We want our own corded, tracked pool cleaning robot for families with a private pool. They drop it in, it scrubs and vacuums the floor, walls and waterline for two hours, and they lift it out and empty it. Pools go up to 12 m long and 5 m deep. It sells in the middle of the market, 40,000 a year, so cost matters but it can't feel cheap.

It runs from the poolside supply we already have: 24 V DC, 125 W at the robot, over an 11 mm two-core floating cable. Sealing has to be IP68 at 5 m. I want at least 13 cubic metres an hour through a clean filter, 0.15 m/s travel, and room for 4 litres or 1 kg of wet debris. It should fit a storage box 500 mm long, 430 wide and 330 high, and weigh no more than 9 kg dry. People will haul it out by the handle while it's still full of water, so allow for 150 N there. It must sink by itself. A child's finger must not reach anything that spins in the pump, even with the thing opened for emptying. Emptying takes no tools, and a dealer must be able to change the cable with a screwdriver without exposing the electronics.

We're a plastics moulding shop with hand assembly. Two limits: we can't re-form a soft part once it's out of the mould, and the assembly benches use straight screwdrivers, so every screw needs a clear way in.

# The design

**What the brief comes down to**

- At 5 m the water presses with 49 kPa on everything sealed.
- 125 W at 24 V is 5.2 A for all motors together.
- 12 m of pool, 5 m of depth and 3.5 m from the pool's edge to the mains supply need 20.5 m of cable, so I took 21 m.
- The robot should weigh only a little in water. I aimed at 0.6 kg, or 6 N, which is what it must carry up a wall.

**Design decisions**

1. **Basket behind, pump ahead, both on the centreline.** The sealed box is 258 x 144 mm over its rim and the basket 214 x 144 mm. Turned lengthwise and set side by side, they would need a hull at least 294 mm wide. The pump would then sit about 72 mm off centre, and with track centres 172 mm out, its jet would load one track with 71% and the other with 29%. A basket above the pump would need the upward jet's duct to pass through it. One behind the other, they fit a hull 280 mm wide and 353 mm long, with the tracks outside.

2. **One drive motor; water jets steer.** Two motors would steer by track speed, but they add a 485 g gearmotor, a flange and a shaft seal. Moving along a wall needs a sideways push anyway, so the pump supplies it and both tracks always turn together.

3. **The front brush carries the drive across.** A 14-tooth pinion drives a 72-tooth ring gear in the right front wheel. A 14-tooth gear on each end of the brush shaft meshes with the ring gears of both wheels.
   - Speed: 130 rpm x 14/72 = 25 rpm. At the track band's 64.75 mm radius that is 0.17 m/s. The brush turns at 130 rpm.
   - Force: 1.2 N m x 72/14 = 6.2 N m, or 95 N at the band before losses. Grip runs out long before the motor does.
   - Shaft: if all 1.5 N m of peak torque crosses it, the 7.94 mm stainless hexagon sees about 17 MPa at its tapped ends.
   - Wheel stub: two gear meshes of 152 N each, 8 mm out, and 119 N of track pull, 15.5 mm out, make at most 4.3 N m. On the hollow 15.7 mm stub that is 16 MPa. The glass-filled PP frame has rails and spokes behind the stub to hold it square.

4. **Tracks without a tensioner.** A tensioner adds moving parts in gritty water. The TPU loop is moulded 0.5% short instead, in its fitted teardrop outline because it can't be re-formed later. The price is that wear and creep can't be taken up; if an aged loop's lugs jump in a test, they must be made taller than 4 mm.

5. **An axial pump, straight on its motor.** The impeller is 72 mm across with a 26 mm hub. Its annulus of 3,540 mm² times a pitch of about 33 mm at 2,800 rpm gives 19.6 m³/h without slip. I expect about 15 against the filter's resistance, and 14.5 with the bars in the top port, which take an estimated 1 kPa. The shaft then gives an estimated 0.23 N m x 293 rad/s = 67 W from 88 W of supply. The 21 W of loss goes through a brass flange into the inflow.

6. **One rotating sleeve sends the flow three ways.** It swings 135 degrees each way.
   - In the middle, the flow leaves through the top grille: 0.0040 m³/s at 1.5 m/s presses the robot on with about 6 N.
   - At either stop, a shutter closes the top port and the flow leaves by one side. At 13 m³/h through a 1,250 mm² throat that is about 10 N. It acts 90 mm ahead of the tracks' middle, so it turns the robot with 0.9 N m; dragging the tracks round takes about 6 N x 0.5 x 0.2 m = 0.6 N m, plus whatever suction under the hull adds, so steering is to be tested.
   - The small gearmotor gives 1.5 N m at the sleeve. I estimate a need of 1 N m.

7. **One sealed box for everything electrical.** It has three shaft seals and one M12 socket, and an O-ring 3 mm thick squeezed to 2.3 mm. At 5 m the lid carries 0.049 N/mm² x 27,400 mm² = 1,340 N inward, so it has ribs 9 mm tall.

8. **A lift-out basket with a drop floor.** Four panels give about 0.066 m² of mesh between their ribs, so water meets it at only 0.06 m/s. A flap on a raised inlet keeps debris in. The lid squeezes a 6 mm foam gasket to 4 mm on the basket's rim. Two 6 mm holes in the lid's liner let trapped air out, which would otherwise float the robot. Two spring-loaded plates in the hull floor open at about 4 kPa when the mesh clogs.

9. **Guards.** Bars about 5 mm apart ring the pump inlet. On the outlet side there are a guard of rings and vanes and, in the port, 13 bars about 5 mm apart with a tie across them. The blades lie about 75 mm below the port's mouth, but the shutter turns only about 20 mm below it, with force enough to crush a child's finger, and two bars would leave gaps of 28 mm.

10. **Cable.** A clamp on posts of the box lid takes the pull, so the plug doesn't. Both are reached by removing one cover with two screws.

**Making**

- At 40,000 a year, moulds pay for nearly every piece. Most walls are 2.5 to 3 mm, drafted about 1 degree; slides form the side holes and bosses.
- PP: hull, deck, manifold, basket. PP-GF30: side frames and sealed box. ASA: sunlit covers.
- Acetal: wheels and diverter. PA6-GF30: pinions, brush gears and impeller. HDPE: bushings.
- TPU tracks, TPE brush skins and EPDM flaps are moulded. Gasket, inlet flap and mesh are die-cut.
- Roller cores are sawn PVC profile and their shafts sawn stainless hexagon. The pump flange is forged, turned and drilled.
- Bought: three brushed motors, seals, O-rings, socket, cable with plug, pins and screws.

**Assembly and service**

1. Fit flaps and relief valves to the hull.
2. Fit seals and motors to their flanges, then close the box and leak-test it.
3. Lower the box in; screw it down from below.
4. Add deck, float, surround, side grilles, and front cover with handle.
5. Add impeller, diverter, shutter and manifold. Pass the cable's plug through its cover, plug in and clamp the cable, then screw the cover down.
6. Drop in the basket and hang the lid.
7. Fit side frames, brushes, gears, wheels and tracks, then snap on the side panels. These come last so that a straight driver reaches the nose and hinge screws from below.

**Check against the brief**

- Size: met, about 446 x 383 x 297 mm over front tracks and rear brush fins, side panels and lid, against 500 x 430 x 330 mm. The cable, as drawn, arches to about 328 mm.
- Mass, 9 kg: met on paper, without the cable. The specified mass is 7.5 kg; my estimate by groups is nearer 8.0 kg. Weigh the first one.
- Travel, 0.15 m/s: met with the top jet on, 0.17 m/s at rated motor speed. With a side jet, not met on paper: I estimate that the brush fins take 7 N to bend, more than the 6 N of weight, so the tracks may lose grip. The fins must be thinned until they bend well below the 2 N of weight that walls and waterline allow, by trial, and will scrub less.
- Flow, 13 m³/h: to be tested; about 14.5 expected, but with a side jet only about 13, so its throats may have to be widened.
- Debris: met, about 5 litres against 4; 1 kg puts only about 5 N on the floor's catch.
- Power, 125 W: not shown with the top jet, as 1 W is left on an estimated torque. If the measured draw is higher, the drive's limit must come down. The bars in the port raise the pump to an estimated 0.23 N m, just above its 0.22 N m rating, or 3.5 A x 0.23/0.22 = 3.7 A. The controller therefore limits the drive to 1.2 A, which makes (3.7 + 1.2 + 0.25) A x 24 V = 124 W and leaves the drive 1.5 N m x 1.2/1.4 = 1.3 N m, above its rated 1.2 N m. To be tested with a side jet: throttling raises the pump to an estimated 0.27 N m, above its 0.22 N m rating, or 3.5 A x 0.27/0.22 = 4.3 A. The controller then limits the drive to 0.6 A, which makes (4.3 + 0.6 + 0.25) A x 24 V = 124 W. That leaves the drive 1.5 N m x 0.6/1.4 x 72/14 = 3.3 N m, or 51 N at the band before losses, still far more than the grip.
- IP68 at 5 m: not met on paper at the pump's shaft; the rest is to be tested. The shaft lips are the weak spot, the pump's most of all: ordinary lips take about 50 kPa at low speed and less at 2,800 rpm, so it needs a pressure-rated seal.
- Handle, 150 N: its four screws take 38 N each. The arch and covers are to be pull-tested.
- Walls and waterline: not met on paper. At a grip of 0.5, 6 N of weight needs 12 N of pressing force; the jet gives 6 N and suction under the hull must give the rest, and all 12 N in moves along the wall, when the flow leaves by the side. On the floor that much suction would make a turn take (6 + 12) N x 0.5 x 0.2 m = 1.8 N m, twice what the side jet gives. More foam must bring the weight down to 2 N. That takes (0.6 - 0.2) kg / 0.85 kg per litre, or about 0.5 litre, three times the present float, and its place and balance have to be worked out. The controller scrubs the waterline with the top jet on and makes sideways moves below it, because the nose, an estimated 0.4 litre, weighs 4 N more out of the water. That leaves (2 + 4) N / 0.5 - 6 N = 6 N to suction, and a turn takes (2 + 6) N x 0.5 x 0.2 m = 0.8 N m, against 0.9 N m from the side jet; both are to be tested, and so is whether the side jet, about 0.2 m up, tips so light a robot. The model that follows lacks this foam, the thinner fins, the pump's pressure-rated seal and stronger motor, and the ring on its inlet's bars, and all of these hold up its release.
- Two-hour runs: not met on paper, as the pump runs up to 23% over its torque rating. It needs a motor rated for 0.27 N m, whose temperature is then to be tested.
- Sinking: to be tested; the 0.6 kg is a small difference between large numbers, and the 0.2 kg that walls and waterline allow is smaller still.
- Fingers: met on paper at the port, with the lid open too: the port's bars are 1.6 mm thick and stand 6.5 mm from middle to middle, which leaves gaps of 4.9 mm, under the 5.6 mm of the smallest child's probe (IEC 61032). Not met at the inlet: the gaps are much the same, but the bars hang free for 24 mm, and about 3 N at the tip bends one 5 mm aside. A ring must join their ends. Both are to be tested with a child's probe.
- Emptying without tools: met, with latch, bail and floor catch worked by hand. Cable change with the box shut: met, with four screws.
- Reach: met, with 21 m of cable against 17 + 3.5 = 20.5 m. The mains supply belongs 3.5 m from the pool's edge (IEC 60364-7-702); with 18 m it would have to stand within 1 m, and there it could fall in. The longer cable loses a sixth more voltage, so what reaches the robot at full load is to be measured.
- A straight driver for every screw: planned in the order of assembly, to be tried on the first build.
- Cost: not costed; pieces, moulds and assembly are to be priced before release.

design.py (build123d, millimetres) builds the pieces and their assembly, and ends with product, the parts list, where each made piece names the folder of its shop programs. Its other words: bodies: what moves as one, the first standing still; joins: how the copies of a body hold; joints: a tree, each at 0 in the pose drawn; after: joints that move first; holds_by: the pair that keeps a setting, or hand, or load; stops: copies that meet at the end of a range; couples: gears, screws, belts and cables; rolls: how it runs on the floor; springs: their two ends; cables: drawn only; order: each copy with the way it comes from, and how far; show: about six seconds of the product at work; comes_out: pulls right out; along: threaded on before the wire is fixed; limbs: a latch, tab or flap that bends as part of its piece; carries: the load of its use; yearly: how many are made in a year; spec: the ratings, loads, sizes and flows of such a product; aside: pushed off its place meanwhile; drives: what moves each axis; tools: tool points with their payload. Part 1 of 3:

FILE: design.py
"""Corded, tracked pool cleaning robot. x across, y forward (handle, large wheels), z up."""
import functools
import math

from build123d import *


# ---- Mouldings and screws
WALL, DRAFT, RIB_DRAFT, SEAM = 2.5, 1.0, 0.6, 0.5
PILOT, CLEAR, BOSS, WELL = 3.3, 4.6, 8.4, 9.2  # for 4.2 mm thread-forming screws
SMALL_PILOT, SMALL_CLEAR, SMALL_BOSS = 2.3, 3.2, 6.4  # for 2.9 mm screws

# ---- Running gear; its pieces measure their z across the robot, from the middle
FRONT_Y, FRONT_R, REAR_Y, REAR_R = 153, 69.5, -186, 36.5  # axles, and radii over the cleats
AIR = 0.8  # drawn with the brushes' fins unbent and just on the floor; they give way under about 7 N, and the tracks come down by so much
FRONT_AXLE, REAR_AXLE = (FRONT_Y, FRONT_R + AIR), (REAR_Y, REAR_R + AIR)
WHEELBASE = math.hypot(FRONT_Y - REAR_Y, FRONT_R - REAR_R)
RAKE = math.degrees(math.asin((FRONT_R - REAR_R) / WHEELBASE))
TRACK_IN, TRACK_OUT, CLEAT, BAND, LUG = 156, 188, 3.5, 2.5, 4
TRACK_STRETCH = 1.2  # the wheels stretch each end of the loop by so much, which gives 10 N in each run
CLEATS, LUGS, FRONT_TEETH, REAR_TEETH = 38, 114, 47, 23
UNDER_TRACK = CLEAT + BAND
WHEEL_IN, WHEEL_FLANGE, WHEEL_OUT, GEAR_WIDTH = 158, 181, 183.5, 11.5
WEB_IN, WEB_OUT, HUB_OUT, STUB_END, REAR_WEB = 171.5, 174, 175.5, 177.1, 177
CAP_R, CAP_STEP = 18, 0.9
MODULE, RING_TEETH, PINION_TEETH, SLEEVE_TEETH, SHIFT, BACKLASH = 1.5, 72, 14, 62, 0.3, 0.3
MESH = MODULE * (RING_TEETH - PINION_TEETH) / 2
PINION_ANGLE = 150  # round the front axle, from straight ahead
SCRUBBER_ANGLE = -math.degrees(math.asin((FRONT_R - REAR_R) / MESH))
PINION_AT, SCRUBBER_AT = [(FRONT_Y + MESH * math.cos(math.radians(a)), FRONT_AXLE[1] + MESH * math.sin(math.radians(a))) for a in (PINION_ANGLE, SCRUBBER_ANGLE)]
FRAME_IN, FRAME_OUT, SLEEVE_IN = 153.5, 156.5, 150
JOURNAL, BUSH_D, BUSH_LENGTH, BUSH_FLANGE, BUSH_KEY, WET_PLAY = 16, 20, 6.5, 1.3, 2.6, 0.3
END_PLAY = 0.8  # at each thrust face of the rollers, for the scatter and warmth of the hull
GEAR_IN = FRAME_OUT + BUSH_FLANGE + END_PLAY
FRAME_SCREWS = [(-62, 32), (-62, 62), (70, 32), (70, 94)]
FRAME_RAILS, FRAME_RAIL = [((6, 54), (-130, 44)), ((-15, -52), (-130, -44)), ((-68, 48.6), (-68, -48.3))], 12  # inner ribs, from the front axle, and their height
FRAME_SPOKES, FRAME_SPOKE, FRAME_HUB = [(6, 54), (-20, 52), (-130, 0), (-68, -48.3), (-15, -52)], 8, 17  # lower, to clear the scrubber's fins
PANEL_POSTS = [(-250, 17), (-250, -17), (-108, 22), (-108, -22)]  # along and across the line of the axles
PANEL_CLIPS, CLIP_WIDTH = [(-270, 16), (-122, 32)], 10  # each above and below that line
PANEL_IN, PANEL_OUT, POST_D, SOCKET_END = 184.5, 191.5, 9.7, 168
HEX, SHAFT_END = 7.938, 160.5  # 5/16 inch hexagon bar
ROLLER_D, ROLLER_END, FINS, FIN_CUTS, FIN_SKEW = 44, 144.3, 14, 10, 2.2
BRUSH_R, CELLS = REAR_R + 1, 6  # the fins reach 1 below the cleats, and the floor bends them

# ---- Hull
HULL_HALF, HULL_REAR, HULL_FRONT, HULL_CORNER, HULL_WALL = 140, -159, 194, 57, 3
FLOOR_Z, RIM_Z, GROOVE_PITCH = 16, 171, 9
KEEL = [(-165, 81), (-120, FLOOR_Z), (122, FLOOR_Z), (141, 52), (163, 74), (200, 85)]
INTAKE_Y, INTAKE, COLLAR_Z = -56, (150, 25), 36
SIDE_POST, HINGE_POST, POST_Z = (146.5, -2), (62, -167), 213.5
DECK_SCREWS, NOSE_SCREW = [(147, -40), (147, 122)], (70, 200)
BYPASS_SPRING_D, BYPASS_WIRE, BYPASS_SPRING_LENGTH = 12, 0.8, 17
BYPASS_AT, BYPASS, BYPASS_SEAT, BYPASS_PLATE, BYPASS_LIFT = (120, INTAKE_Y), (14, 56), 22, 2, 6
BYPASS_ROOF = BYPASS_SEAT + BYPASS_PLATE + BYPASS_SPRING_LENGTH
KNOBS, KNOB_D, SKIRT_OFFSET, DRAIN_KNOB_Y = [-64, -32, 0, 32, 64], 4, 30, -148

# ---- Skin: half rings from the rear middle round to the nose
FOOT_Z, CROWN, SHOULDER, STEP_RISE = 90, (35, 297), 11, 7
FOOT = [(0, -213), (60, -207), (109, -190), (145, -157), (164, -95), (173, -32), (182, 30), (183, 82), (182, 135), (163, 180), (123, 204), (62, 215), (0, 217)]
KNUCKLE = [(0, -193, 185), (57, -188, 185), (100, -173, 185), (132, -146, 185), (155, -92, 180), (165, -32, 166), (178, 32, 146), (179, 82, 154), (177, 133, 168), (158, 175, 172), (120, 200, 170), (60, 211, 168), (0, 213, 168)]
STEP = [0, 0, 0, 0, 0, 0.5, 4.5, 5, 4.5, 0, 0, 0, 0]
WAIST = [(0, -182, 232), (55, -178, 232), (93, -165, 232), (121, -143, 230), (147, -89, 226), (157, -32, 228), (162, 30, 230), (163, 80, 230), (163, 127, 220), (151, 168, 215), (118, 195, 205), (60, 206, 205), (0, 208, 205)]
BROW = [(0, -169, 282), (51, -165, 281), (85, -153, 280), (108, -132, 278), (131, -85, 279), (142, -31, 282), (145, 30, 284), (145, 80, 285), (143, 123, 280), (139, 159, 260), (114, 184, 243), (57, 195, 244), (0, 197, 244)]
ROOF = [(0, -95, 290), (30, -92, 290), (52, -82, 289), (68, -66, 289), (78, -42, 290), (84, -8, 292), (86, 30, 293), (86, 62, 293), (84, 90, 291), (76, 112, 287), (58, 125, 284), (30, 131, 284), (0, 132, 284)]

# ---- Seams, seen from the side
LID_FRONT, COVER_REAR, COVER_FRONT, COVER_HALF = 83.3, 83.9, 141, 129
SEAM_Z, SEAM_LEAN = 293, 5
WAIST_LINE = [(-240, 240), (-172, 236), (-140, 226), (-92, 220), (-50, 226), (40, 244), (88, 245), (140, 191), (181, 138), (203, 100), (240, 100)]
HEM_LINE = [(-240, 167), (-180, 165), (-135, 160), (24, 119), (109, 135), (139, 143), (172, 160), (240, 160)]
TONGUE_HALF, TONGUE_Z, SHELF_Z, SHELF_Y = 54, 225, 216, -164
PUMP_BAY_HALF, PAD_Z, GATE_LAND = 116, 246, -196.7
COVER_SCREW, TAB_SCREW = (123, 57), (142, 71)
TOE_X, TOE_WIDTH, TOE_REACH, TOE_LEAD, TOE_PLAY = 94, 14, 5, 0.8, 0.3  # the intermediate cover's toes
HINGE, PIN_D, LID_OPEN = (-173.6, 230.5), 3, 95
HINGE_X, KNUCKLE_PITCH, SHELF_HALF, HINGE_PIN = 25.4, 4, 68, 28
KNUCKLES, EYES = [[HINGE_X + k * KNUCKLE_PITCH for k in places] for places in ((-2, 0, 2), (-3, -1, 1, 3))]
SCOOP = [(98, 306), (106, 286), (118, 272), (138, 258), (161, 233), (180, 210), (198, 198), (230, 194)]
SCOOP_HALF, GROMMET_AT, GROMMET_HOLE = 102, (-82, 126, 270), 22
HANDLE_AT, HANDLE_WIDTH, HANDLE_SEAT, HANDLE_SCREWS = (164, 249), 45, -6, [(116, 10), (116, -10)]
HANDLE_ARCH = [(0, 27), (55, 25), (98, 20), (116, 12), (COVER_HALF - SEAM, 1)]
NOSE_SLOT = (34, 9.5, 112)
LID_RIBS = [[(50, -141), (80, -122), (94, -97), (101, -58)], [(46, -128), (74, -112), (85, -89), (90, -52)],
            [(44, -116), (67, -103), (76, -82), (80, -47)], [(42, -104), (60, -94), (67, -75), (70, -41)]]
LID_GROOVES, GROOVE_START = [-32, -11, 11, 32], 43
TOP_VENT, TOP_VENT_Z = [(-39, -146), (39, -146), (35, -92), (-35, -92)], 274
SIDE_VENT = [(11, 235), (48, 241.5), (88, 243), (136, 193), (65, 175), (18, 184)]
THROAT = [(50, 225), (62, 226), (86, 226), (96, 198), (70, 194), (51, 195)]
VENT_X, THROAT_X, DUCT_END = 169.8, 150, 115
LOUVRES = [[(22, 221), (55, 226), (82, 220), (100, 207), (116, 190)], [(22, 208), (55, 213), (76, 209), (91, 199), (103, 185)],
           [(24, 196), (55, 201), (73, 197), (90, 183)], [(42, 184), (60, 190), (76, 181)]]
LATCH_PIVOT, LATCH_HALF, LATCH_OPEN, POCKET_Z, SPRING_Y = (89, 286), 36, 12, 274, 79
LATCH_LEG, LATCH_LUG, HOOK_LAND, SPRING_LENGTH = (94, 96.5), 32.1, 0.5, 16
LINER_Z, LINER_SCREWS, LINER_WELL_Z = 246, [(80, -100), (80, 5)], 268
AIR_HOLE_AT, AIR_HOLE = (75, INTAKE_Y), 6

# ---- Motor unit and pump
BOX_LEFT, BOX_RIGHT, BOX_REAR, BOX_FRONT, BOX_FLOOR, BOX_TOP, BOX_WALL, BOX_LID = -118, 114, 40, 158, 30, 126, 3, 3.5
BOX_KEEL = [(20, BOX_FLOOR), (118, BOX_FLOOR), (163, 87)]
BOX_STEP, BOX_RIM = (-38, 54), 4.5  # x and z of the step that the board lies on
BOX_FEET = [(95, 56), (95, 104)]
BOX_SCREWS = [(-121, 37), (117, 37), (-121, 161), (117, 161), (-42, 31.5), (38, 31.5), (-42, 166.5), (38, 166.5), (-126.5, 99), (122.5, 76)]
DRIVE_X, PUMP_AT = 110, (0, 83)
SOCKET_AT, SOCKET_THREAD, TOWER_D, TOWER_TOP, TOWER_ROOF = (94, 119), 16, 29, 176, 3
CABLE_D, CABLE_ANGLE, CABLE_Z, CLAMP_FROM, CLAMP_SCREW, CLAMP_Z, CLAMP_FOOT = 11, 172, 200, 37, 12.5, 195, 3
SLEEVE_MESH, ACTUATOR_ANGLE = MODULE * (SLEEVE_TEETH + PINION_TEETH) / 2, 135
ACTUATOR_AT = (SLEEVE_MESH * math.cos(math.radians(ACTUATOR_ANGLE)), PUMP_AT[1] + SLEEVE_MESH * math.sin(math.radians(ACTUATOR_ANGLE)))
SPIGOT, COLLAR, EAR_R, EAR_ANGLE, MOTOR_PCD, MOTOR_SHAFT, SHAFT_FLAT = 46, 11, 33, 45, 32, 8, 3
FLANGE_PLATE, FLANGE_RIM, MOTOR_PILOT, SEAL_D, SEAL_Z = 3.5, 4.4, 12, 16, 3
MOTOR_SCREW, SCREW_HOLE, SCREW_WELL, SCREW_RECESS = 4, 4.2, 9.6, (7.6, 1.15)  # the recess squeezes an O-ring 4 x 1.5 by 23%
GEARMOTOR_SHAFT, PUMP_SHAFT, DRIVE_PIN_Z, PINION_HUB = 24, 41, 19.5, 15
BOARD_AT, BOARD, BOARD_HOLES, BOARD_CORNER, BOARD_THICKNESS = (-73, 81, 64), (76, 70), (68, 62), 4, 1.6
PLUGS = {"supply": ((-23, 20), -3.96), "drive": ((-1, 20), 5), "diverter": ((13, 20), 2.5), "pump": ((24, 20), 3.96)}  # pin 1, and from there to the other lead; JST VH and XH
DRIVE_CAN, ACTUATOR_CAN, PUMP_CAN = [(42, 27), (38, 53)], [(42, 22), (28, 32)], [(63, 12), (61, 64), (63, 12)]  # diameters and lengths
DRIVE_TAGS, ACTUATOR_TAGS, PUMP_TAGS = ((11, 0), (0, 2)), ((-7, 6), (0, -1.6)), ((-14, 18), (0, -2))  # their middle, and half their spacing
DECK_Z, DECK_LAP, IMPELLER_Z, IMPELLER_D, DIVERTER_SWING = RIM_Z + WALL, 1, 155, 72, 135
CAGE_BARS, SLEEVE_GEAR, SHUTTER, SHUTTER_KEYS, WINDOW_HALF = 36, 13, 2, (190, 350), 62
BAY, FINGER_ROOM, BAY_WALL, BAY_TOP = (230, 162), (260, 60), 2.2, LINER_Z - 0.3
CHAMBER_R, MANIFOLD_Z, PORT_Y, MOUTH_Y, DUCT_Y, MANIFOLD_PIN, MANIFOLD_POST = 49.3, 229, 69, 82.5, (46, 100), (48, 38), (75, 94)
DUCT_CLIP_X, DUCT_CLIP_WIDTH, DUCT_CLIP, DUCT_BARB, DUCT_BARB_Z = 80, 14, 1.6, 1, RIM_Z - 0.2
KERB_R, KERB_HEIGHT, KERB_ANGLE, KERB_HALF = CHAMBER_R + WALL + 0.2, 5, 72, 38
SLEEVE_HEIGHT, PORT_HALF, PORT_PITCH = MANIFOLD_Z - WALL - DECK_Z - 0.7 - SHUTTER, DIVERTER_SWING / 2 - 2, 6.5
IMPELLER_HEIGHT, IMPELLER_HUB, IMPELLER_BOSS, BLADES, BLADE_SWEEP = 17, 26, 13, 3, 96
BLADE_Z, BLADE_CAMBER, BLADE_EDGE = 11.5, 0.25, 0.8
BLADE_R, BLADE_RISE, BLADE_THICKNESS = (IMPELLER_HUB / 2 - 1.5, IMPELLER_D / 2), (9.4, 8.3), (3, 1.6)  # at the root and at the tip
# Flooded, the robot weighs 0.6 kg, about evenly on all four wheels; the float lies to the right, ahead of the drive motor
FLOAT_AT, FLOAT_SIZE, DESICCANT_AT, DESICCANT = (54, 167), (120, 28), (72, 66), (44, 30, 11)

# ---- Basket
GASKET, GASKET_WIDTH, GASKET_RADIUS, GASKET_THICKNESS, GASKET_SQUEEZE = (204, 134), 7, 7, 6, 2
BASKET, BASKET_TOP, BASKET_BOTTOM = (214, 144), LINER_Z - GASKET_THICKNESS + GASKET_SQUEEZE, COLLAR_Z + WALL
WINDOW_Z, WINDOW_HEIGHT, LONG_WINDOW, SHORT_WINDOW, FILTER_FLANGE, FILTER_BARB_Y = 134, 148, 176, 106, 1.4, 37
BAIL_Z, CHIMNEY_Z, FLOOR_EAR, EAR_WIDTH, FLOOR_OPEN = 234, 82, 4.2, 4.6, 90
CATCH_Z, CATCH_TOP, CATCH_WIDTH, CATCH_BARB, CATCH_OPEN = BASKET_BOTTOM + 14, BASKET_BOTTOM + 26, 24, 8, 5
FLAP_STUDS, STUD, FLAP_HOLE, FLAP_THICKNESS = [(x, -INTAKE[1] / 2 - 0.5) for x in KNOBS], 2.2, 3.2, 1.5


# ---------------------------------------------------------------- shapes that many pieces use
def lean(height, angle=DRAFT):
    return abs(height) * math.tan(math.radians(angle))


def both(points):
    """Each place and its mirror image across the robot."""
    return [(side * x, *rest) for x, *rest in points for side in (1, -1)]


def polar(r, angle, z=0):
    return Vector(r * math.cos(math.radians(angle)), r * math.sin(math.radians(angle)), z)


def brick(x0, x1, y0, y1, z0, z1):
    return Solid.make_box(abs(x1 - x0), abs(y1 - y0), abs(z1 - z0), Plane((min(x0, x1), min(y0, y1), min(z0, z1))))


def outline(points, radius=0):
    """A polygon; radius rounds every corner, or one radius is given for each."""
    face = Face(Wire.make_polygon(points))
    for point, r in zip(points, radius if isinstance(radius, list) else [radius] * len(points)):
        if r:
            face = face.fillet_2d(r, [face.vertices().sort_by_distance(point)[0]])
    return face


def grown(points, by):
    """The polygon with each side moved outward."""
    p = [Vector(q) for q in points]
    turn = math.copysign(1, sum(a.cross(b).Z for a, b in zip(p, p[1:] + p[:1])))
    normals = [(b - a).normalized().cross(Vector(0, 0, turn)) for a, b in zip(p, p[1:] + p[:1])]
    return [tuple(q + (m + n) * (by / (1 + m.dot(n))))[:2] for q, m, n in zip(p, normals[-1:] + normals, normals)]


def between(*sections):
    """A ruled solid through (face or wire, z) sections."""
    return Solid.make_loft([Pos(0, 0, z) * (s.outer_wire() if isinstance(s, Face) else s) for s, z in sections], ruled=True)


def drafted(face, z0, z1, draft=DRAFT):
    """A face that lies at z0, extruded to z1 and narrowing by the draft."""
    solid = Solid.extrude(Pos(0, 0, z0) * face, (0, 0, z1 - z0))
    return solid.draft([f for f in solid.faces() if abs(f.normal_at().Z) < 0.5], Plane((0, 0, z0), z_dir=(0, 0, z1 - z0)), draft) if draft else solid


def slab(width, length, radius, z0, z1, at=(0, 0), draft=DRAFT):
    """A rounded block that has its sizes at z0 and narrows toward z1."""
    return drafted(outline([(at[0] + a * width / 2, at[1] + b * length / 2) for a, b in ((-1, -1), (1, -1), (1, 1), (-1, 1))], radius), z0, z1, draft)


def peg(d, z0, z1, at=(0, 0), draft=RIB_DRAFT):
    """A round post or core pin that has its diameter at z0 and narrows toward z1."""
    seat = Plane((at[0], at[1], z0), x_dir=(1, 0, 0), z_dir=(0, 0, z1 - z0))
    return Solid.make_cone(d / 2, d / 2 - lean(z1 - z0, draft), abs(z1 - z0), seat) if draft else Solid.make_cylinder(d / 2, abs(z1 - z0), seat)


def rod(d, z0, z1, at=(0, 0)):
    return peg(d, z0, z1, at, 0)


def turned(profile, at=(0, 0)):
    """(radius, z) points revolved about z."""
    return Pos(*at) * Solid.revolve(Face(Wire.make_polygon([(r, 0, z) for r, z in profile])), 360, Axis.Z)


def sector(r0, r1, z0, z1, middle, half):
    """A part of a ring, half degrees to each side of the middle angle."""
    return Rot(0, 0, middle - half) * Solid.revolve(Face(Wire.make_polygon([(r0, 0, z0), (r1, 0, z0), (r1, 0, z1), (r0, 0, z1)])), 2 * half, Axis.Z)


def across(face, x0=-260, x1=260):
    """A side profile (y, z), drawn out across the robot."""
    return Solid.extrude(Plane.YZ.offset(x0) * face, (x1 - x0, 0, 0))


def rib(a, b, root, z0, z1, draft=RIB_DRAFT):
    """A straight rib from a to b that thins from z0 toward z1."""
    way = Vector(b) - Vector(a)
    return Pos((Vector(a) + Vector(b)) / 2) * Rot(0, 0, math.degrees(math.atan2(way.Y, way.X))) * slab(way.length, root, 0, z0, z1, draft=draft)


def ribbon(points, width):
    """A strip along a curve through the points."""
    path = Edge.make_spline([Vector(p) for p in points])
    sides = [[path @ (k / 8) + (path % (k / 8)).cross(Vector(0, 0, side * width / 2)) for k in range(9)] for side in (1, -1)]
    return Face(Wire([Edge.make_spline(sides[0]), Edge.make_line(sides[0][-1], sides[1][-1]), Edge.make_spline(sides[1][::-1]), Edge.make_line(sides[1][0], sides[0][0])]))


def flipped(shape):
    return shape.mirror(Plane.YZ)


def pair(*shapes):
    return [s for shape in shapes for s in (shape, flipped(shape))]


def hexagon(flats, z0, z1, draft=0):
    return drafted(outline([polar(flats / math.sqrt(3), 60 * k) for k in range(6)]), z0, z1, draft)


def flatted(z0, z1, bore=False):
    """A motor's 8 mm shaft with its flat, or the moulded bore for it, which narrows to 0.03 of play."""
    draft = RIB_DRAFT * bore
    play = 2 * lean(z1 - z0, draft) + 0.03 * bore
    return drafted(Face(Wire.make_circle((MOTOR_SHAFT + play) / 2)) - Pos(SHAFT_FLAT + play / 2 + 5, 0) * Face.make_rect(10, 10), z0, z1, draft)


def involute(teeth, shift, backlash, tip, root):
    """Gear outline, 20 degrees, with a tooth on +x; tip and root are in modules from the pitch circle."""
    pitch, angle = MODULE * teeth / 2, math.radians(20)
    base, outer, inner = pitch * math.cos(angle), pitch + MODULE * (tip + shift), pitch - MODULE * (root - shift)

    def half(r):
        pressure = math.acos(min(base / r, 1))
        return math.degrees((MODULE * (math.pi / 2 + 2 * shift * math.tan(angle)) - backlash) / (2 * pitch) + math.tan(angle) - angle - math.tan(pressure) + pressure)
    radii, edges = (inner, (max(inner, base) + outer) / 2, outer), []
    for k in range(teeth):
        a = 360 * k / teeth
        rise, fall = [polar(r, a - half(r)) for r in radii], [polar(r, a + half(r)) for r in radii[::-1]]
        edges += [Edge.make_three_point_arc(*rise), Edge.make_line(rise[-1], fall[0]), Edge.make_three_point_arc(*fall), Edge.make_line(fall[-1], polar(inner, a + 360 / teeth - half(inner)))]
    return Face(Wire(edges))


def toothed(teeth, shift, backlash, tip, root, z0, z1):
    """Involute teeth that have their sizes at z0 and thin toward z1; mating teeth thin the other way."""
    ease = lean(z1 - z0, RIB_DRAFT)
    return between((involute(teeth, shift, backlash, tip, root), z0), (involute(teeth, shift, backlash + 2 * ease, tip - ease / MODULE, root + ease / MODULE), z1))


# ---------------------------------------------------------------- running gear
TRACK_ENDS = polar(-TRACK_STRETCH, -RAKE), Vector(-WHEELBASE, 0) + polar(TRACK_STRETCH, -RAKE)


def teardrop(inset):
    """The slack track's outline less inset, with the front axle at the origin and the rear one toward -x."""
    front, rear, (nose, back) = FRONT_R - inset, REAR_R - inset, TRACK_ENDS
    a, b, c, d = nose + polar(front, -90 - RAKE), nose + polar(front, 90 + RAKE), back + polar(rear, 90 + RAKE), back + polar(rear, -90 - RAKE)
    return Face(Wire([Edge.make_three_point_arc(a, nose + Vector(front, 0), b), Edge.make_line(b, c), Edge.make_three_point_arc(c, back - Vector(rear, 0), d), Edge.make_line(d, a)]))


def along_track(share):
    """A place on the middle of the track's band, x pointing outward; share 0 is straight ahead."""
    front, rear = FRONT_R - CLEAT - BAND / 2, REAR_R - CLEAT - BAND / 2
    wrap, run, tail = front * math.radians(90 + RAKE), FRONT_Y - REAR_Y - 2 * TRACK_STRETCH, rear * math.radians(90 - RAKE)
    s, side = 2 * (wrap + run + tail) * min(share, 1 - share), 1 if share <= 0.5 else -1
    angle = math.degrees(min(s, wrap) / front + max(s - wrap - run, 0) / rear)
    gone = min(max((s - wrap) / run, 0), 1)
    point = TRACK_ENDS[0] * (1 - gone) + TRACK_ENDS[1] * gone + polar(front + (rear - front) * gone, side * angle)
    return Location(point, (0, 0, side * angle))


def make_track():  # drawn slack, into its wheels; moulded in this outline and not as a round ring
    with BuildPart() as track:
        with BuildSketch(Plane.XY.offset(TRACK_IN)):
            add(teardrop(CLEAT))
            add(teardrop(UNDER_TRACK), mode=Mode.SUBTRACT)
            top = BAND / 2 + CLEAT
            cleat = Face(Wire([Edge.make_three_point_arc((BAND / 2 - 0.7, -6), (BAND / 2 + 1, -3.1), (top, -1.5)), Edge.make_line((top, -1.5), (top, 1.5)),
                               Edge.make_three_point_arc((top, 1.5), (BAND / 2 + 1, 3.1), (BAND / 2 - 0.7, 6)), Edge.make_line((BAND / 2 - 0.7, 6), (BAND / 2 - 0.7, -6))]))
            add([along_track(k / CLEATS) * cleat for k in range(CLEATS)])
        extrude(amount=TRACK_OUT - TRACK_IN, dir=(0, 0, 1))
        lug = outline([(-0.8, -2.2), (-0.8, 2.2), (-BAND / 2 - LUG, 1.1), (-BAND / 2 - LUG, -1.1)])
        with BuildSketch(Plane.XY.offset(WHEEL_IN)):
            add([along_track(k / LUGS) * lug for k in range(LUGS)])
        extrude(amount=WHEEL_FLANGE - 0.5 - WHEEL_IN, dir=(0, 0, 1))
    return track.part


def toothed_rim(radius, teeth):
    """A wheel's tread, with a groove for the track's lugs on +x; a flange closes the grooves, and keeps the track on."""
    depth = LUG + 1

    def tread(ease):
        r, floor, edges = radius - ease, radius - ease - depth, []
        mouth, foot = math.degrees((2.6 + ease) / r), math.degrees((depth / 2.6 + ease) / floor)
        for k in range(teeth):
            a, b = 360 * k / teeth, 360 * (k + 1) / teeth
            corners = [polar(r, a - mouth), polar(floor, a - foot), polar(floor, a + foot), polar(r, a + mouth)]
            edges += [*(Edge.make_line(p, q) for p, q in zip(corners, corners[1:])), Edge.make_three_point_arc(corners[-1], polar(r, (a + b) / 2), polar(r, b - mouth))]
        return Wire(edges)
    return between(*[(tread(lean(z - WHEEL_FLANGE, RIB_DRAFT)), z) for z in (WHEEL_IN, WHEEL_FLANGE)]) + peg(2 * radius, WHEEL_FLANGE, WHEEL_OUT)


def make_front_wheel():
    radius = FRONT_R - UNDER_TRACK
    with BuildPart() as wheel:
        add(toothed_rim(radius, FRONT_TEETH))
        add(peg(2 * radius - 14, WHEEL_OUT, WEB_OUT, draft=DRAFT), mode=Mode.SUBTRACT)
        add(toothed(RING_TEETH, SHIFT, -BACKLASH / 2, 1.25, 0.9, WHEEL_IN, WEB_IN), mode=Mode.SUBTRACT)  # ring gear
        add([peg(BUSH_D + 6, WEB_IN, WHEEL_IN + 0.1), peg(BUSH_D + 6, WEB_OUT, HUB_OUT)])
        with BuildSketch(Plane.XY.offset(WEB_IN)):
            with PolarLocations(0, 6):
                add(outline([polar(23, -14), polar(48, -22), polar(50, 0), polar(48, 22), polar(23, 14)], 3))
        extrude(amount=WEB_OUT - WEB_IN, dir=(0, 0, 1), mode=Mode.SUBTRACT)
        add([rib(polar(12, a), polar(radius - 6.5, a), 2, WEB_OUT, HUB_OUT - 0.5) for a in range(30, 360, 60)])
        add([bush_seat(WHEEL_IN, WHEEL_IN + BUSH_LENGTH + 0.2), bush_seat(HUB_OUT, HUB_OUT - BUSH_LENGTH - 0.1), rod(JOURNAL + 1, WHEEL_IN, HUB_OUT)], mode=Mode.SUBTRACT)
    return wheel.part


def bush_seat(mouth, floor, at=(0, 0)):
    """The bore that a bushing is pressed into, with its lead-in and the way for its key."""
    r, way = BUSH_D / 2 - 0.04, math.copysign(1, floor - mouth)
    bore = turned([(0, mouth), (r + 0.5, mouth), (r, mouth + 0.5 * way), (r - lean(floor - mouth, RIB_DRAFT), floor), (0, floor)])
    return Pos(*at) * (bore + brick(0, r + 1.7, -BUSH_KEY / 2 - 0.1, BUSH_KEY / 2 + 0.1, mouth, mouth + 3 * way))


def journal(z0, z1):
    r = (JOURNAL - WET_PLAY) / 2
    tip = r - lean(z1 - z0, 0.7)
    return turned([(0, z0), (tip - 0.6, z0), (tip, z0 + 0.6), (r, z1), (0, z1)])


def hexagon_socket():
    """For the end of a roller's shaft and its M4 screw."""
    return [hexagon(HEX + 0.25, SLEEVE_IN, SHAFT_END, RIB_DRAFT), rod(4.4, SHAFT_END, WHEEL_OUT), turned([(0, SLEEVE_IN), (5.1, SLEEVE_IN), (3.9, SLEEVE_IN + 1), (0, SLEEVE_IN + 1)])]


def make_rear_wheel():
    radius, web = REAR_R - UNDER_TRACK, REAR_WEB
    with BuildPart() as wheel:
        add(toothed_rim(radius, REAR_TEETH))
        add([peg(2 * radius - 13.6, WHEEL_IN, web, draft=DRAFT), peg(2 * radius - 13.6, WHEEL_OUT, web + WALL, draft=DRAFT)], mode=Mode.SUBTRACT)
        add([journal(SLEEVE_IN, GEAR_IN), peg(JOURNAL + 2, GEAR_IN, web, draft=-RIB_DRAFT)])
        add([*hexagon_socket(), peg(13, web + WALL, SHAFT_END + WALL), *(rod(6, web, web + WALL, tuple(polar(15, a))) for a in range(0, 360, 60))], mode=Mode.SUBTRACT)
    return wheel.part


def make_brush_gear():
    with BuildPart() as gear:
        add(toothed(PINION_TEETH, SHIFT, BACKLASH / 2, 1, 1.25, GEAR_IN, GEAR_IN + GEAR_WIDTH))
        add(journal(SLEEVE_IN, GEAR_IN))
        add([*hexagon_socket(), peg(12.5, GEAR_IN + GEAR_WIDTH, SHAFT_END + 2)], mode=Mode.SUBTRACT)
    return gear.part


def make_pinion():  # z runs from the motor's face
    """Its fork takes the shaft's cross pin with play, so it can lean 1.5 degrees toward its own bearing."""
    teeth, neck = GEAR_IN - DRIVE_X, SLEEVE_IN - DRIVE_X
    with BuildPart() as pinion:
        add(toothed(PINION_TEETH, SHIFT, BACKLASH / 2, 1, 1.25, teeth, teeth + GEAR_WIDTH))
        add([journal(neck, teeth), peg(JOURNAL - 1.75, neck, PINION_HUB)])
        add([peg(MOTOR_SHAFT + 0.5, PINION_HUB, GEARMOTOR_SHAFT), peg(MOTOR_SHAFT + 1.6, PINION_HUB, PINION_HUB + 0.7, draft=40)], mode=Mode.SUBTRACT)
        add([slab(20, PIN_D + 0.25, 0, PINION_HUB, DRIVE_PIN_Z + 3, draft=RIB_DRAFT), slab(20, PIN_D + 1.6, 0, PINION_HUB, PINION_HUB + 0.9, draft=40)], mode=Mode.SUBTRACT)
        add(peg(10.5, teeth + GEAR_WIDTH, GEARMOTOR_SHAFT + 2), mode=Mode.SUBTRACT)
    return pinion.part


def make_bushing():  # keyed against turning; its flange is caught between its seat and the next piece
    r, bore = BUSH_D / 2, JOURNAL / 2
    with BuildPart() as bushing:
        with BuildSketch(Plane.XZ):
            Polygon((bore + 0.04, 0.9), (bore - 0.04, -BUSH_LENGTH), (r - 0.6, -BUSH_LENGTH), (r - lean(BUSH_LENGTH - 0.5, RIB_DRAFT), 0.5 - BUSH_LENGTH), (r, 0), (r + 2, 0), (r + 2, BUSH_FLANGE), (bore + 0.4, BUSH_FLANGE), align=None)
        revolve(axis=Axis.Z)
        add(brick(r - 1, r + 1.5, -BUSH_KEY / 2, BUSH_KEY / 2, -2.7, 0))
    return bushing.part


def make_wheel_cap():  # keeps the wheel on, and holds the side panel's nose
    with BuildPart() as cap:
        with BuildSketch(Plane.XZ):
            Polygon((CLEAR / 2, 0), (13, 0), (13.5, CAP_STEP), (CAP_R, CAP_STEP), (CAP_R, WALL), (CLEAR / 2, WALL), align=None)
        revolve(axis=Axis.Z)
    return cap.part


AXLES = Location(FRONT_AXLE, (0, 0, RAKE))


def side_frame(bearings):
    """Seen from the right: x is the robot's y, y its z."""
    axle = FRONT_AXLE
    sockets = [tuple((AXLES * Pos(*p)).position) for p in PANEL_POSTS]
    with BuildPart() as frame:
        add(drafted(AXLES * teardrop(UNDER_TRACK + 0.5), FRAME_IN, FRAME_OUT))
        for side in (1, -1):  # rails under the track's two runs
            inset = UNDER_TRACK + LUG + 2
            a, b = polar(FRONT_R - inset, side * (90 + RAKE)), Vector(-WHEELBASE, 0) + polar(REAR_R - inset, side * (90 + RAKE))
            add(AXLES * rib(a + (b - a) * 0.12, a + (b - a) * 0.92, WALL, FRAME_OUT, 176))
        add([AXLES * rib((x, -h), (x, h), 2, FRAME_OUT, 164) for x, h in ((-68, 50.6), (-140, 43.6), (-195, 38.3), (-290, 29.1))] + [AXLES * rib((-306, 0), (-68, 0), 2, FRAME_OUT, 164)])
        add([peg(POST_D + 4.3, FRAME_OUT, SOCKET_END, at) for at in sockets])
        add([peg(BUSH_D + 6, FRAME_IN, SLEEVE_IN, at) for at in bearings] + [peg(14, FRAME_IN, FRAME_IN - 2.5, at) for at in FRAME_SCREWS])
        add([rod(JOURNAL - WET_PLAY, FRAME_OUT, STUB_END - 0.6, axle), peg(JOURNAL - WET_PLAY, STUB_END - 0.6, STUB_END, axle, 40)])
        add([AXLES * rib(a, b, 2, FRAME_IN, FRAME_IN - FRAME_RAIL) for a, b in FRAME_RAILS])  # rails, spokes and hub hold the stub square against the gears' forces
        add([peg(FRAME_HUB, FRAME_IN, FRAME_IN - FRAME_SPOKE, axle), *(AXLES * rib((0, 0), end, 2, FRAME_IN, FRAME_IN - FRAME_SPOKE) for end in FRAME_SPOKES)])
        add(peg(11.8, FRAME_IN - FRAME_SPOKE, STUB_END - WALL, axle) - peg(7.4, STUB_END - WALL, STUB_END - 10, axle), mode=Mode.SUBTRACT)
        add([rod(PILOT, FRAME_IN, STUB_END, axle), *(bush_seat(FRAME_OUT, SLEEVE_IN, at) for at in bearings)], mode=Mode.SUBTRACT)
        add([tool for at in FRAME_SCREWS for tool in (rod(CLEAR, FRAME_IN, FRAME_OUT, at), peg(BOSS + 1.2, FRAME_IN - 2.5, FRAME_IN, at, 8))], mode=Mode.SUBTRACT)
        add([tool for at in sockets for tool in (peg(POST_D - 0.15, SOCKET_END, FRAME_OUT, at), peg(POST_D + 1, SOCKET_END, SOCKET_END - 0.8, at, 45))], mode=Mode.SUBTRACT)
        add([AXLES * brick(x - CLIP_WIDTH / 2 - 0.2, x + CLIP_WIDTH / 2 + 0.2, side * (y - 3.2), side * (y + 0.1), FRAME_IN, FRAME_OUT) for x, y in PANEL_CLIPS for side in (1, -1)], mode=Mode.SUBTRACT)
    return frame.part


def make_right_frame():
    return side_frame([REAR_AXLE, SCRUBBER_AT, PINION_AT])


def make_left_frame():
    return mirror(side_frame([REAR_AXLE, SCRUBBER_AT]), Plane.XY)


def make_side_panel():
    edge, field = UNDER_TRACK + 0.4, PANEL_OUT - 1.5
    with BuildPart() as panel:
        add(drafted(teardrop(edge), PANEL_IN, PANEL_OUT))
        fillet(panel.faces().sort_by(Axis.Z)[-1].edges(), 3)
        add(drafted(teardrop(edge + 9), PANEL_OUT, field, 68), mode=Mode.SUBTRACT)
        add(drafted(teardrop(edge + 2.2), PANEL_IN, field - 2), mode=Mode.SUBTRACT)
        add([rib((-WHEELBASE + 18, side * 8), (-15.5, side * 20.3), 1.4, field - 2, PANEL_IN + 0.5) for side in (1, -1)])
        rim, face = STUB_END + CAP_STEP - 0.1, STUB_END + WALL + 0.1  # two hooks snap over the wheel's cap, and four ribs stand on it
        side = outline([(CAP_R - 0.8, field - 2), (CAP_R - 0.65, face), (CAP_R + 0.1, face), (CAP_R + 0.1, rim), (CAP_R - 0.6, rim), (CAP_R - 0.6, rim - 0.7), (CAP_R + 0.1, rim - 2.3),
                        (CAP_R + 1.3, rim - 2.3), (CAP_R + 1.45, field - 2)])
        add(pair(Solid.extrude(Plane.XZ.offset(CLIP_WIDTH) * side, (0, 2 * CLIP_WIDTH, 0)) & slab(60, CLIP_WIDTH, 0, field - 2, rim - 3, draft=RIB_DRAFT)))
        add([rib(polar(7, a), polar(CAP_R, a), 1.4, field - 2, face) for a in range(45, 360, 90)])
        add([rib(polar(CAP_R + 3, a), polar(FRONT_R - edge - 5, a), 1.4, field - 2, PANEL_IN + 0.5) for a in range(-120, 121, 40)])
        add([peg(POST_D, field - 2, FRAME_OUT, at) - peg(POST_D - 3, FRAME_OUT, field - 2, at) for at in PANEL_POSTS])  # these stand in the frame's sockets
        catch = FRAME_IN - 0.2
        for x, y in PANEL_CLIPS:  # these hook behind the frame
            side = outline([(y - 2.2, field - 2), (y - 1.8, catch - 3), (y - 0.8, catch - 3), (y + 0.9, catch - 0.5), (y + 0.9, catch), (y, catch), (y, PANEL_IN), (y + 1, PANEL_IN), (y + 1.1, field - 2)])
            clip = across(side, x - CLIP_WIDTH, x + CLIP_WIDTH) & slab(CLIP_WIDTH, 20, 0, field - 2, catch - 4, (x, y), RIB_DRAFT)
            add([clip, clip.mirror(Plane.XZ)])
    return panel.part


def make_roller_shaft():
    with BuildPart() as shaft:
        add(hexagon(HEX, -SHAFT_END, SHAFT_END))
        for side in (1, -1):  # M4 in both ends
            add(turned([(0, side * SHAFT_END), (2.4, side * SHAFT_END), (2, side * (SHAFT_END - 0.4)), (2, side * (SHAFT_END - 11)), (1.65, side * (SHAFT_END - 11)), (1.65, side * (SHAFT_END - 14)), (0, side * (SHAFT_END - 15))]), mode=Mode.SUBTRACT)
    return shaft.part


def roller_section():
    """Outline and hollows of the roller's profile: a tube, six webs and a round hub with a hexagonal bore."""
    with BuildSketch() as section:
        Circle(ROLLER_D / 2)
        Circle(ROLLER_D / 2 - 2, mode=Mode.SUBTRACT)
        with PolarLocations(0, CELLS // 2, angular_range=180):
            Rectangle(ROLLER_D - 2, 1.6)
        Circle(6.6)
        RegularPolygon((HEX + 0.3) / 2, 6, major_radius=False, mode=Mode.SUBTRACT)
    return section.face()


def make_roller_core():
    with BuildPart() as core:
        extrude(roller_section(), ROLLER_END, both=True)
    return core.part


def make_roller_cap():
    top, plate = SLEEVE_IN - END_PLAY, ROLLER_END + 2.2
    with BuildPart() as cap:
        with BuildSketch(Plane.XZ):
            Polygon((0, ROLLER_END), (27, ROLLER_END), (27, plate - 0.7), (26.4, plate), (22.1, plate), (22, top), (20.3, top), (20.2, plate),
                    (12.6, plate), (12.5, top), (10.5, top), (10.4, plate), (0, plate), align=None)
        revolve(axis=Axis.Z)
        add(hexagon(HEX + 0.2, ROLLER_END, top), mode=Mode.SUBTRACT)
        add([sector(13, ROLLER_D / 2 - 2, ROLLER_END, plate, (k + 0.5) * 360 / CELLS, 24) for k in range(CELLS)], mode=Mode.SUBTRACT)  # these flood and drain the core's cells
    return cap.part


def brush_skin(hand):
    """Half a brush: a sleeve with notched fins, skewed so that the two halves meet in a V."""
    length, root, tip = ROLLER_END - 0.2, ROLLER_D / 2 + 2.2, BRUSH_R
    fin = Solid.extrude(Pos(0, 0, -length) * outline([(root - 1.2, -1.2), (tip, -0.5), (tip, 0.5), (root - 1.2, 1.2)]), (0, 0, 2 * length))
    fin = (Pos(0, 0, length / 2) * Rot(hand * FIN_SKEW, 0, 0) * fin) & brick(0, 40, -20, 20, 0, length)
    notch = Solid.extrude(Plane.XZ.offset(-20) * outline([(tip - 7, -0.5), (tip + 1, -1.2), (tip + 1, 1.2), (tip - 7, 0.5)]), (0, -40, 0))
    fin -= [Pos(0, 0, length * k / FIN_CUTS) * notch for k in range(1, FIN_CUTS)]
    with BuildPart() as skin_:
        add(rod(2 * root, 0, length) - rod(ROLLER_D * 0.98, 0, length))  # stretched onto the core
        with PolarLocations(0, FINS):
            add(fin)
    return skin_.part


def make_right_brush():
    return brush_skin(1)


def make_left_brush():
    return brush_skin(-1)


# ---------------------------------------------------------------- skin and seams
def ring(half):
    points = [Vector(p) for p in half]
    return points + [Vector(-p.X, p.Y, p.Z) for p in points[-2:0:-1]]


@functools.cache
def skin(depth=0.0):
    """The body that lid, surround and covers are cut from, or what lies depth inside it."""
    foot, knuckle, waist, brow, roof = ring([(*p, FOOT_Z) for p in FOOT]), ring(KNUCKLE), ring(WAIST), ring(BROW), ring(ROOF)
    crease = ring([Vector(k) + (Vector(w) - Vector(k)).normalized() * STEP_RISE - Vector(s, 0, 0) for k, w, s in zip(KNUCKLE, WAIST, STEP)])
    crown = [Vector(p.X / 6, CROWN[0] + (p.Y - CROWN[0]) / 6, CROWN[1]) for p in roof]
    low = [b + (w - b).normalized() * SHOULDER for b, w in zip(brow, waist)]
    high = [b + (r - b).normalized() * SHOULDER for b, r in zip(brow, roof)]
    blend = [[a * (1 - t) ** 2 + b * 2 * t * (1 - t) + c * t * t for a, b, c in zip(low, brow, high)] for t in (1 / 3, 2 / 3)]
    rings, count, wires = [foot, knuckle, crease, waist, low, *blend, high, roof, crown], len(foot), []
    for i, row in enumerate(rings):
        points = []
        for k, p in enumerate(row):
            up = sum(((b[k] - a[k]).normalized() for a, b in zip(rings[max(i - 1, 0):i + 1], rings[max(i, 1):i + 2])), Vector())
            out = (row[(k + 1) % count] - row[k - 1]).cross(up).normalized()
            points.append(p - (Vector(out.X, out.Y, 0.1) if row is foot else Vector(0, 0, 1) if row is crown else out) * depth)
        half, rear, nose = count // 2, Vector(points[1].X, 0, 0), Vector(-points[count // 2 - 1].X, 0, 0)
        halves = ((points[:half + 1], (rear, nose)), (points[half:] + points[:1], (nose, rear)))
        wires.append(Wire([Edge.make_spline(run, ways, parameters=list(range(half + 1)), scale=False) for run, ways in halves]))
    bands = [Shell.make_loft(wires[a:b + 1]) for a, b in ((0, 1), (1, 2), (2, 4), (4, 7), (7, 9))]
    return Solid(Shell([Face(wires[0]), *(face for band in bands for face in band.faces()), Face(wires[-1])])).fix()


def below(line, radii, lift):
    """All that lies under a seam, which is moved up square to itself by lift."""
    corners = grown([*line, (line[-1][0], 40), (line[0][0], 40)], lift)
    return across(outline(corners, [0, *radii, 0, 0, 0]))


@functools.cache
def below_waist(lift=0.0, hinge_gap=0.0):
    line = [(y, z + hinge_gap * (y < -150)) for y, z in WAIST_LINE]
    return below(line, [60, 150, 150, 300, 150, 28, 150, 100, 16], lift)


def below_lid():
    return below_waist(SEAM, 1) - tongue(TONGUE_HALF - SEAM, TONGUE_Z)


@functools.cache
def below_hem(lift=0.0):
    return below(HEM_LINE, [200, 200, 70, 150, 60, 0], lift)


def ahead_of(y):
    """All that lies ahead of the lid's front seam, which passes y on the roof and leans back toward the floor."""
    return across(outline([(y - lean(SEAM_Z, SEAM_LEAN), 0), (320, 0), (320, 2 * SEAM_Z), (y + lean(SEAM_Z, SEAM_LEAN), 2 * SEAM_Z)]))


def tongue(half, z):
    """The notch in the surround that the lid's hinge tongue lies in."""
    return slab(2 * half, 120, 0, z, 260, (0, -170), -DRAFT)


@functools.cache
def scoop(depth=0.0):
    """The hollow for the hand, under the handle."""
    path = Edge.make_spline([Vector(p) for p in SCOOP])
    points = [path @ (k / 12) + (path % (k / 12)).cross(Vector(0, 0, depth)) for k in range(13)]

    def section(x, lift):
        moved = [p + Vector(lift * 0.55, lift) for p in points]
        corners = [moved[-1], Vector(moved[-1].X, 360), Vector(moved[0].X, 360), moved[0]]
        return Plane.YZ.offset(x) * Wire([Edge.make_spline(moved, parameters=list(range(13))), *(Edge.make_line(a, b) for a, b in zip(corners, corners[1:]))])
    inner, outer = SCOOP_HALF + depth / 2, COVER_HALF + depth / 2
    return Solid.make_loft([section(-outer, 36), section(-inner, 0), section(inner, 0), section(outer, 36)], ruled=True)


HANDLE_PLANE = Plane((0, *HANDLE_AT), x_dir=(1, 0, 0), z_dir=(0, 1, 1))


def handle_seats(depth=0.0):
    """The leaning faces that the handle's ends stand on, open upward."""
    rear, front = [tuple(HANDLE_PLANE.from_local_coords((0, v, HANDLE_SEAT - depth)))[1:] for v in (-HANDLE_WIDTH / 2 - 0.5 - 0.8 * depth, 53)]
    side = outline([rear, front, (front[0], 300), (rear[0] - 1, 300)])
    return across(side) & slab(2 * (COVER_HALF + depth), 200, 0, front[1], 310, (0, 200), -RIB_DRAFT)


def latch_pocket(depth=0.0):
    return slab(2 * (LATCH_HALF + SEAM + depth), 70, 0, POCKET_Z - depth, 310, (0, 100), -DRAFT)


@functools.cache
def top_hollows(depth=0.0):
    """The scoop with the cable's boss in it, and the latch's pocket."""
    seat = GROMMET_AT[2] - depth
    return scoop(depth) - peg(27.5 - 2 * depth, seat, 235, GROMMET_AT, -DRAFT) + peg(26.5 + 2 * depth, seat, 300, GROMMET_AT, -3) + latch_pocket(depth)


def top_vent(by, z0, z1, draft):
    return drafted(outline(grown(TOP_VENT, by), 6 + by), z0, z1, draft)


def side_vent(by):
    return outline(grown(SIDE_VENT, by), [max(r + by, 2) for r in (5, 100, 26, 5, 12, 4)])


def make_lid():
    hinge = Plane.YZ * Pos(*HINGE)
    with BuildPart() as lid:
        add(skin() - ahead_of(LID_FRONT) - below_lid())
        strips = [Solid.extrude(Pos(0, 0, 272) * ribbon(points, 2.6), (0, 0, 30)) for points in LID_RIBS]
        add([(strip & skin(-0.9)) for strip in pair(*strips)])
        add([slab(3.4, 60, 1.5, 285, 305, (x, GROOVE_START + 30), 0) - skin(0.6) for x in LID_GROOVES], mode=Mode.SUBTRACT)
        inside = [peg(BOSS, LINER_WELL_Z + WALL, 300, at, -RIB_DRAFT) - peg(PILOT + 0.12, LINER_WELL_Z + WALL, 300, at) for at in both(LINER_SCREWS)]
        inside += [top_vent(2, TOP_VENT_Z + 2, 300, -DRAFT)]
        for x in KNUCKLES:
            inner, outer = x - 1.5, x + 1.5
            inside += pair(hinge * rod(7.6, inner, outer) + rib((x, -190), (x, HINGE[0] + 3.8), 3, HINGE[1], 272, -RIB_DRAFT) - brick(0, inner, -200, 0, 200, 236) - brick(outer, 40, -200, 0, 200, 236))
        add(skin(WALL) - inside, mode=Mode.SUBTRACT)
        add([top_vent(0.2, TOP_VENT_Z, 300, -DRAFT / 2), *pair(*[hinge * rod(PIN_D + 0.25, x - 2, x + 2) for x in KNUCKLES])], mode=Mode.SUBTRACT)
    return lid.part


def make_top_grille():
    with BuildPart() as grille:
        add(top_vent(0.1, TOP_VENT_Z + 2, 300, DRAFT) & skin(-1.5))
        add(top_vent(2.5, TOP_VENT_Z + 2, TOP_VENT_Z, DRAFT))
        bars = [rib((-45, y), (45, y), 2, TOP_VENT_Z, 295, RIB_DRAFT) for y in (-132, -119, -106)] + [rib((x, -150), (x, -88), 1.8, TOP_VENT_Z, 285) for x in (-13, 13)]
        add(top_vent(-3.3, TOP_VENT_Z, 300, -DRAFT) - bars, mode=Mode.SUBTRACT)
    return grille.part


def port(by, z0, z1, draft=DRAFT, edge=PORT_Y):
    """The rear sector of the pump chamber's roof, up to its front edge, which rises to the lid's duct; at z0 it is grown by so much."""
    spread, front, rear = math.tan(math.radians(PORT_HALF)), edge - PUMP_AT[1], -60
    wedge = outline(grown([(spread * front, front), (spread * rear, rear), (-spread * rear, rear), (-spread * front, front)], by))
    return Pos(*PUMP_AT) * (peg(2 * (CHAMBER_R - 0.8 + by), z0, z1, draft=draft) & drafted(wedge, z0, z1, draft))


def bay(by, z0, z1, draft=DRAFT):
    """The basket's shaft, with room for a finger at the bail; at z0 it is grown by so much."""
    shaft, fingers = [slab(width + 2 * by, length + 2 * by, 15 + by, z0, z1, (0, INTAKE_Y), draft) for width, length in (BAY, FINGER_ROOM)]
    return shaft + fingers

def make_lid_liner():  # shuts the basket and its shaft, and is the floor of the top duct
    top, pivot = LINER_Z + WALL, Plane.YZ * Pos(*LATCH_PIVOT)
    plan = [(-58, -160), (58, -160), (110, -130), (54, 0), (54, 82), (-54, 82), (-54, 0), (-110, -130)]
    with BuildPart() as liner:
        with BuildSketch(Plane.XY.offset(LINER_Z)):
            add(outline(plan, 6))
        extrude(amount=WALL, dir=(0, 0, 1))
        add(bay(BAY_WALL + 0.3, LINER_Z, top, 0))
        duct = (0, -41.5)
        add((slab(102, 229, 8, top, 300, duct, RIB_DRAFT) - slab(96.8, 223.8, 5.4, top, 300, duct, -RIB_DRAFT)) & skin(WALL + 0.3))
        add([rib((x * 49.5, y), (x * 35, y), 2.2, top, TOP_VENT_Z) for x in (1, -1) for y in (-136, -102)])  # these carry the top grille
        add(slab(*GASKET, GASKET_RADIUS, LINER_Z, LINER_Z - 2, (0, INTAKE_Y)) - slab(GASKET[0] - 3, GASKET[1] - 3, GASKET_RADIUS - 1.5, LINER_Z, LINER_Z - 2, (0, INTAKE_Y), -DRAFT))  # this rib places the gasket
        add([peg(WELL + 5, top, LINER_WELL_Z + WALL, at, DRAFT) for at in both(LINER_SCREWS)])
        add([tool for at in both(LINER_SCREWS) for tool in (peg(WELL + 0.85, LINER_Z - 2, LINER_WELL_Z, at, DRAFT), rod(CLEAR, LINER_Z, 280, at))], mode=Mode.SUBTRACT)
        y, z = LATCH_PIVOT
        lug = across(outline([(71.5, top), (82, top), (82.6, 276), (93.9, 279), (93.9, 281), (y + 3.4, z + 3.4), (72.5, z + 3.4)], [0, 0, 0, 0, 0, 3, 0]), LATCH_LUG - 5, LATCH_LUG + 5)
        add(pair(lug & slab(3.2, 80, 0, top, 295, (LATCH_LUG, 85), RIB_DRAFT)))
        add([peg(7.4, top, 264, (0, SPRING_Y)), peg(3.8, 264, 277.4, (0, SPRING_Y))])  # the spring's seat, and the latch's stop
        add([peg(4, LINER_Z, 261.5, (0, SPRING_Y)), port(-0.2, LINER_Z, top), pivot * rod(PIN_D - 0.05, -LATCH_HALF, LATCH_HALF)], mode=Mode.SUBTRACT)
        add([rod(AIR_HOLE, LINER_Z, top, at) for at in both([AIR_HOLE_AT])], mode=Mode.SUBTRACT)  # these let the air out of the basket, so that the robot sinks
    return liner.part


def make_basket_gasket():  # soft closed-cell EPDM, self-adhesive; the latched lid squeezes it on the basket's rim by a third, with about 40 N
    with BuildPart() as gasket:
        with BuildSketch():
            RectangleRounded(*(size + 2 * GASKET_WIDTH for size in GASKET), GASKET_RADIUS + GASKET_WIDTH)
            RectangleRounded(*GASKET, GASKET_RADIUS, mode=Mode.SUBTRACT)
        extrude(amount=GASKET_THICKNESS)
    return gasket.part


def make_latch():
    y, z = LATCH_PIVOT
    hook, leg = POCKET_Z - WALL - 0.6, LATCH_LEG

    def plan(half, y0, y1, z0=250, z1=300, x=0):
        return Plane.ZX * slab(z1 - z0, 2 * half, 0, y0, y1, ((z0 + z1) / 2, x), RIB_DRAFT)
    with BuildPart() as latch:
        add(across(outline([(85, 281), (leg[0], 276), (leg[1], 276), (106, 288.3), (106, 290.8), (85, 293.6)], [0, 0, 0, 0.6, 1, 0.6]), -40, 40) & plan(LATCH_HALF, 85, 107))
        cheeks = pair(plan(1.1, leg[0], 84, 240, 300, LATCH_LUG - 2.7))  # each of the liner's lugs lies between a cheek and the side wall
        add([plan(LATCH_HALF - 2.3, 84, leg[0], 250, 291) - cheeks, plan(LATCH_HALF - 2.4, 107, leg[1], 250, 288.4)], mode=Mode.SUBTRACT)
        barb = [(leg[0], hook + 0.15), (91.3, hook - 0.5), (91.3, hook - 1.3), (leg[1] - HOOK_LAND, hook - 5)]  # its face looks at the pivot, and its ramp meets the cover's ledge
        add(across(outline([(leg[0], 277), *barb, (leg[1], hook - 5), (leg[1], 277)]), -13, 13) & plan(12, leg[1], 90))  # hook
        add(plan(6, leg[0] + 0.5, SPRING_Y - 3.2, 278.4, 282.6) - plan(3.3, SPRING_Y - 4, leg[0], 270, 280))  # tail, with a channel for the spring
        add([across(outline([(84, 293.3), (107, 290.2), (107, 295), (84, 295)]), x - 1.7, x + 1.7) for x in LID_GROOVES], mode=Mode.SUBTRACT)
        add(Plane.YZ * rod(PIN_D + 0.25, -40, 40, (y, z)), mode=Mode.SUBTRACT)
    return latch.part


def ledge_wells(depth):
    return [peg(WELL + 2 * depth, POST_Z + WALL - depth * 1.25, 250, at, -DRAFT) for at in both([SIDE_POST, HINGE_POST])]


def hinge_shelf(depth):
    """The sunken shelf that the hinge block stands on; it is open toward the tongue."""
    return slab(2 * (SHELF_HALF + depth), 60, 0, SHELF_Z - depth, 250, (0, SHELF_Y + 30 - (0 if depth else 5)), -DRAFT)


def make_surround():
    with BuildPart() as surround:
        add((skin() & below_waist()) - below_hem() - brick(-250, 250, 170, 300, 0, 300))
        add(brick(-50, 50, -210, GATE_LAND, 150, 180), mode=Mode.SUBTRACT)  # a flat of 0.3 on the hem, for the gate
        add([slab(40, 30, 4, 238, PAD_Z, (x, 64), DRAFT) & skin(WALL + 1.5) for x in (136, -136)])  # seats of the covers
        add([brick(x - 9, x + 9, 58, 70, 240, PAD_Z) & skin(1) & below_waist(SEAM - 0.05) for x in (159, -159)])  # the lid rests on these
        ledge = skin(WALL) - (brick(-250, 250, -250, COVER_REAR, 200, 400) - below_waist(-WALL))
        bosses = [peg(BOSS - 0.4, 232.5, 245, at, -RIB_DRAFT) for at in both([COVER_SCREW, TAB_SCREW])]
        add(ledge - [*ledge_wells(2), hinge_shelf(WALL), *bosses], mode=Mode.SUBTRACT)
        add([*ledge_wells(0), hinge_shelf(0), tongue(TONGUE_HALF, TONGUE_Z - 1.5), bay(BAY_WALL + 1.2, 205, 255, -DRAFT), slab(2 * PUMP_BAY_HALF, 180, 0, 205, 255, (0, PUMP_AT[1]), -DRAFT)], mode=Mode.SUBTRACT)
        add(Plane.YZ * rod(23.4, -TONGUE_HALF, TONGUE_HALF, HINGE) & brick(-60, 60, -200, HINGE[0], 215, 230), mode=Mode.SUBTRACT)
        add([*(rod(CLEAR, POST_Z - 1, 220, at) for at in both([SIDE_POST, HINGE_POST])), *(rod(PILOT, 230, 250, at) for at in both([COVER_SCREW, TAB_SCREW]))], mode=Mode.SUBTRACT)
        add(pair(across(side_vent(-3.4), THROAT_X + 2, 200)), mode=Mode.SUBTRACT)
    return surround.part


def make_hinge_block():  # a beam with a closed eye on both sides of each of the lid's knuckles
    (y, z), top = HINGE, HINGE[1] + 4.5
    arm = outline([(SHELF_Y + 2, SHELF_Z), (SHELF_Y + 2, top), (y - 3.5, z + 3.5), (y - 3.5, z - 3.5), (SHELF_Y - 1.4, z - 3.5), (SHELF_Y - 0.3, SHELF_Z)], [0, 0, 3, 3, 0, 0])
    with BuildPart() as block:
        add([slab(2 * SHELF_HALF - 4, 18, 2, SHELF_Z, SHELF_Z + WALL, (0, SHELF_Y + 9)), rib((4 - SHELF_HALF, SHELF_Y + 1.8), (SHELF_HALF - 4, SHELF_Y + 1.8), 3.6, SHELF_Z, top)])
        add([peg(BOSS, SHELF_Z, SHELF_Z + 13, at) for at in both([HINGE_POST])])
        add(pair(across(outline([(SHELF_Y + 1, SHELF_Z), (SHELF_Y + 1, z), (SHELF_Y - 0.3, z), (SHELF_Y - 0.1, SHELF_Z)]), EYES[0] - 3, EYES[-1] + 3)))
        for x in EYES:
            add(pair(across(arm, x - 3, x + 3) & (slab(4.4, 60, 0, z, SHELF_Z - 1, (x, y), RIB_DRAFT) + slab(4.4, 60, 0, z, top + 1, (x, y), RIB_DRAFT))))
        add([Plane.YZ * rod(PIN_D - 0.05, -45, 45, HINGE), *(peg(PILOT + 0.2, SHELF_Z, top, at) for at in both([HINGE_POST]))], mode=Mode.SUBTRACT)
    return block.part


def on_vent(face, depth):
    """A side profile laid on the side grille's leaning face, depth behind it."""
    return Wire.make_polygon([Vector(VENT_X - depth + 0.04 * (y - 50) - 0.13 * (z - 195), y, z) for y, z in face])


def behind_vent(depth):
    return Solid.extrude(Face(on_vent([(-20, 150), (170, 150), (170, 270), (-20, 270)], depth)), (-90, 0, 0))
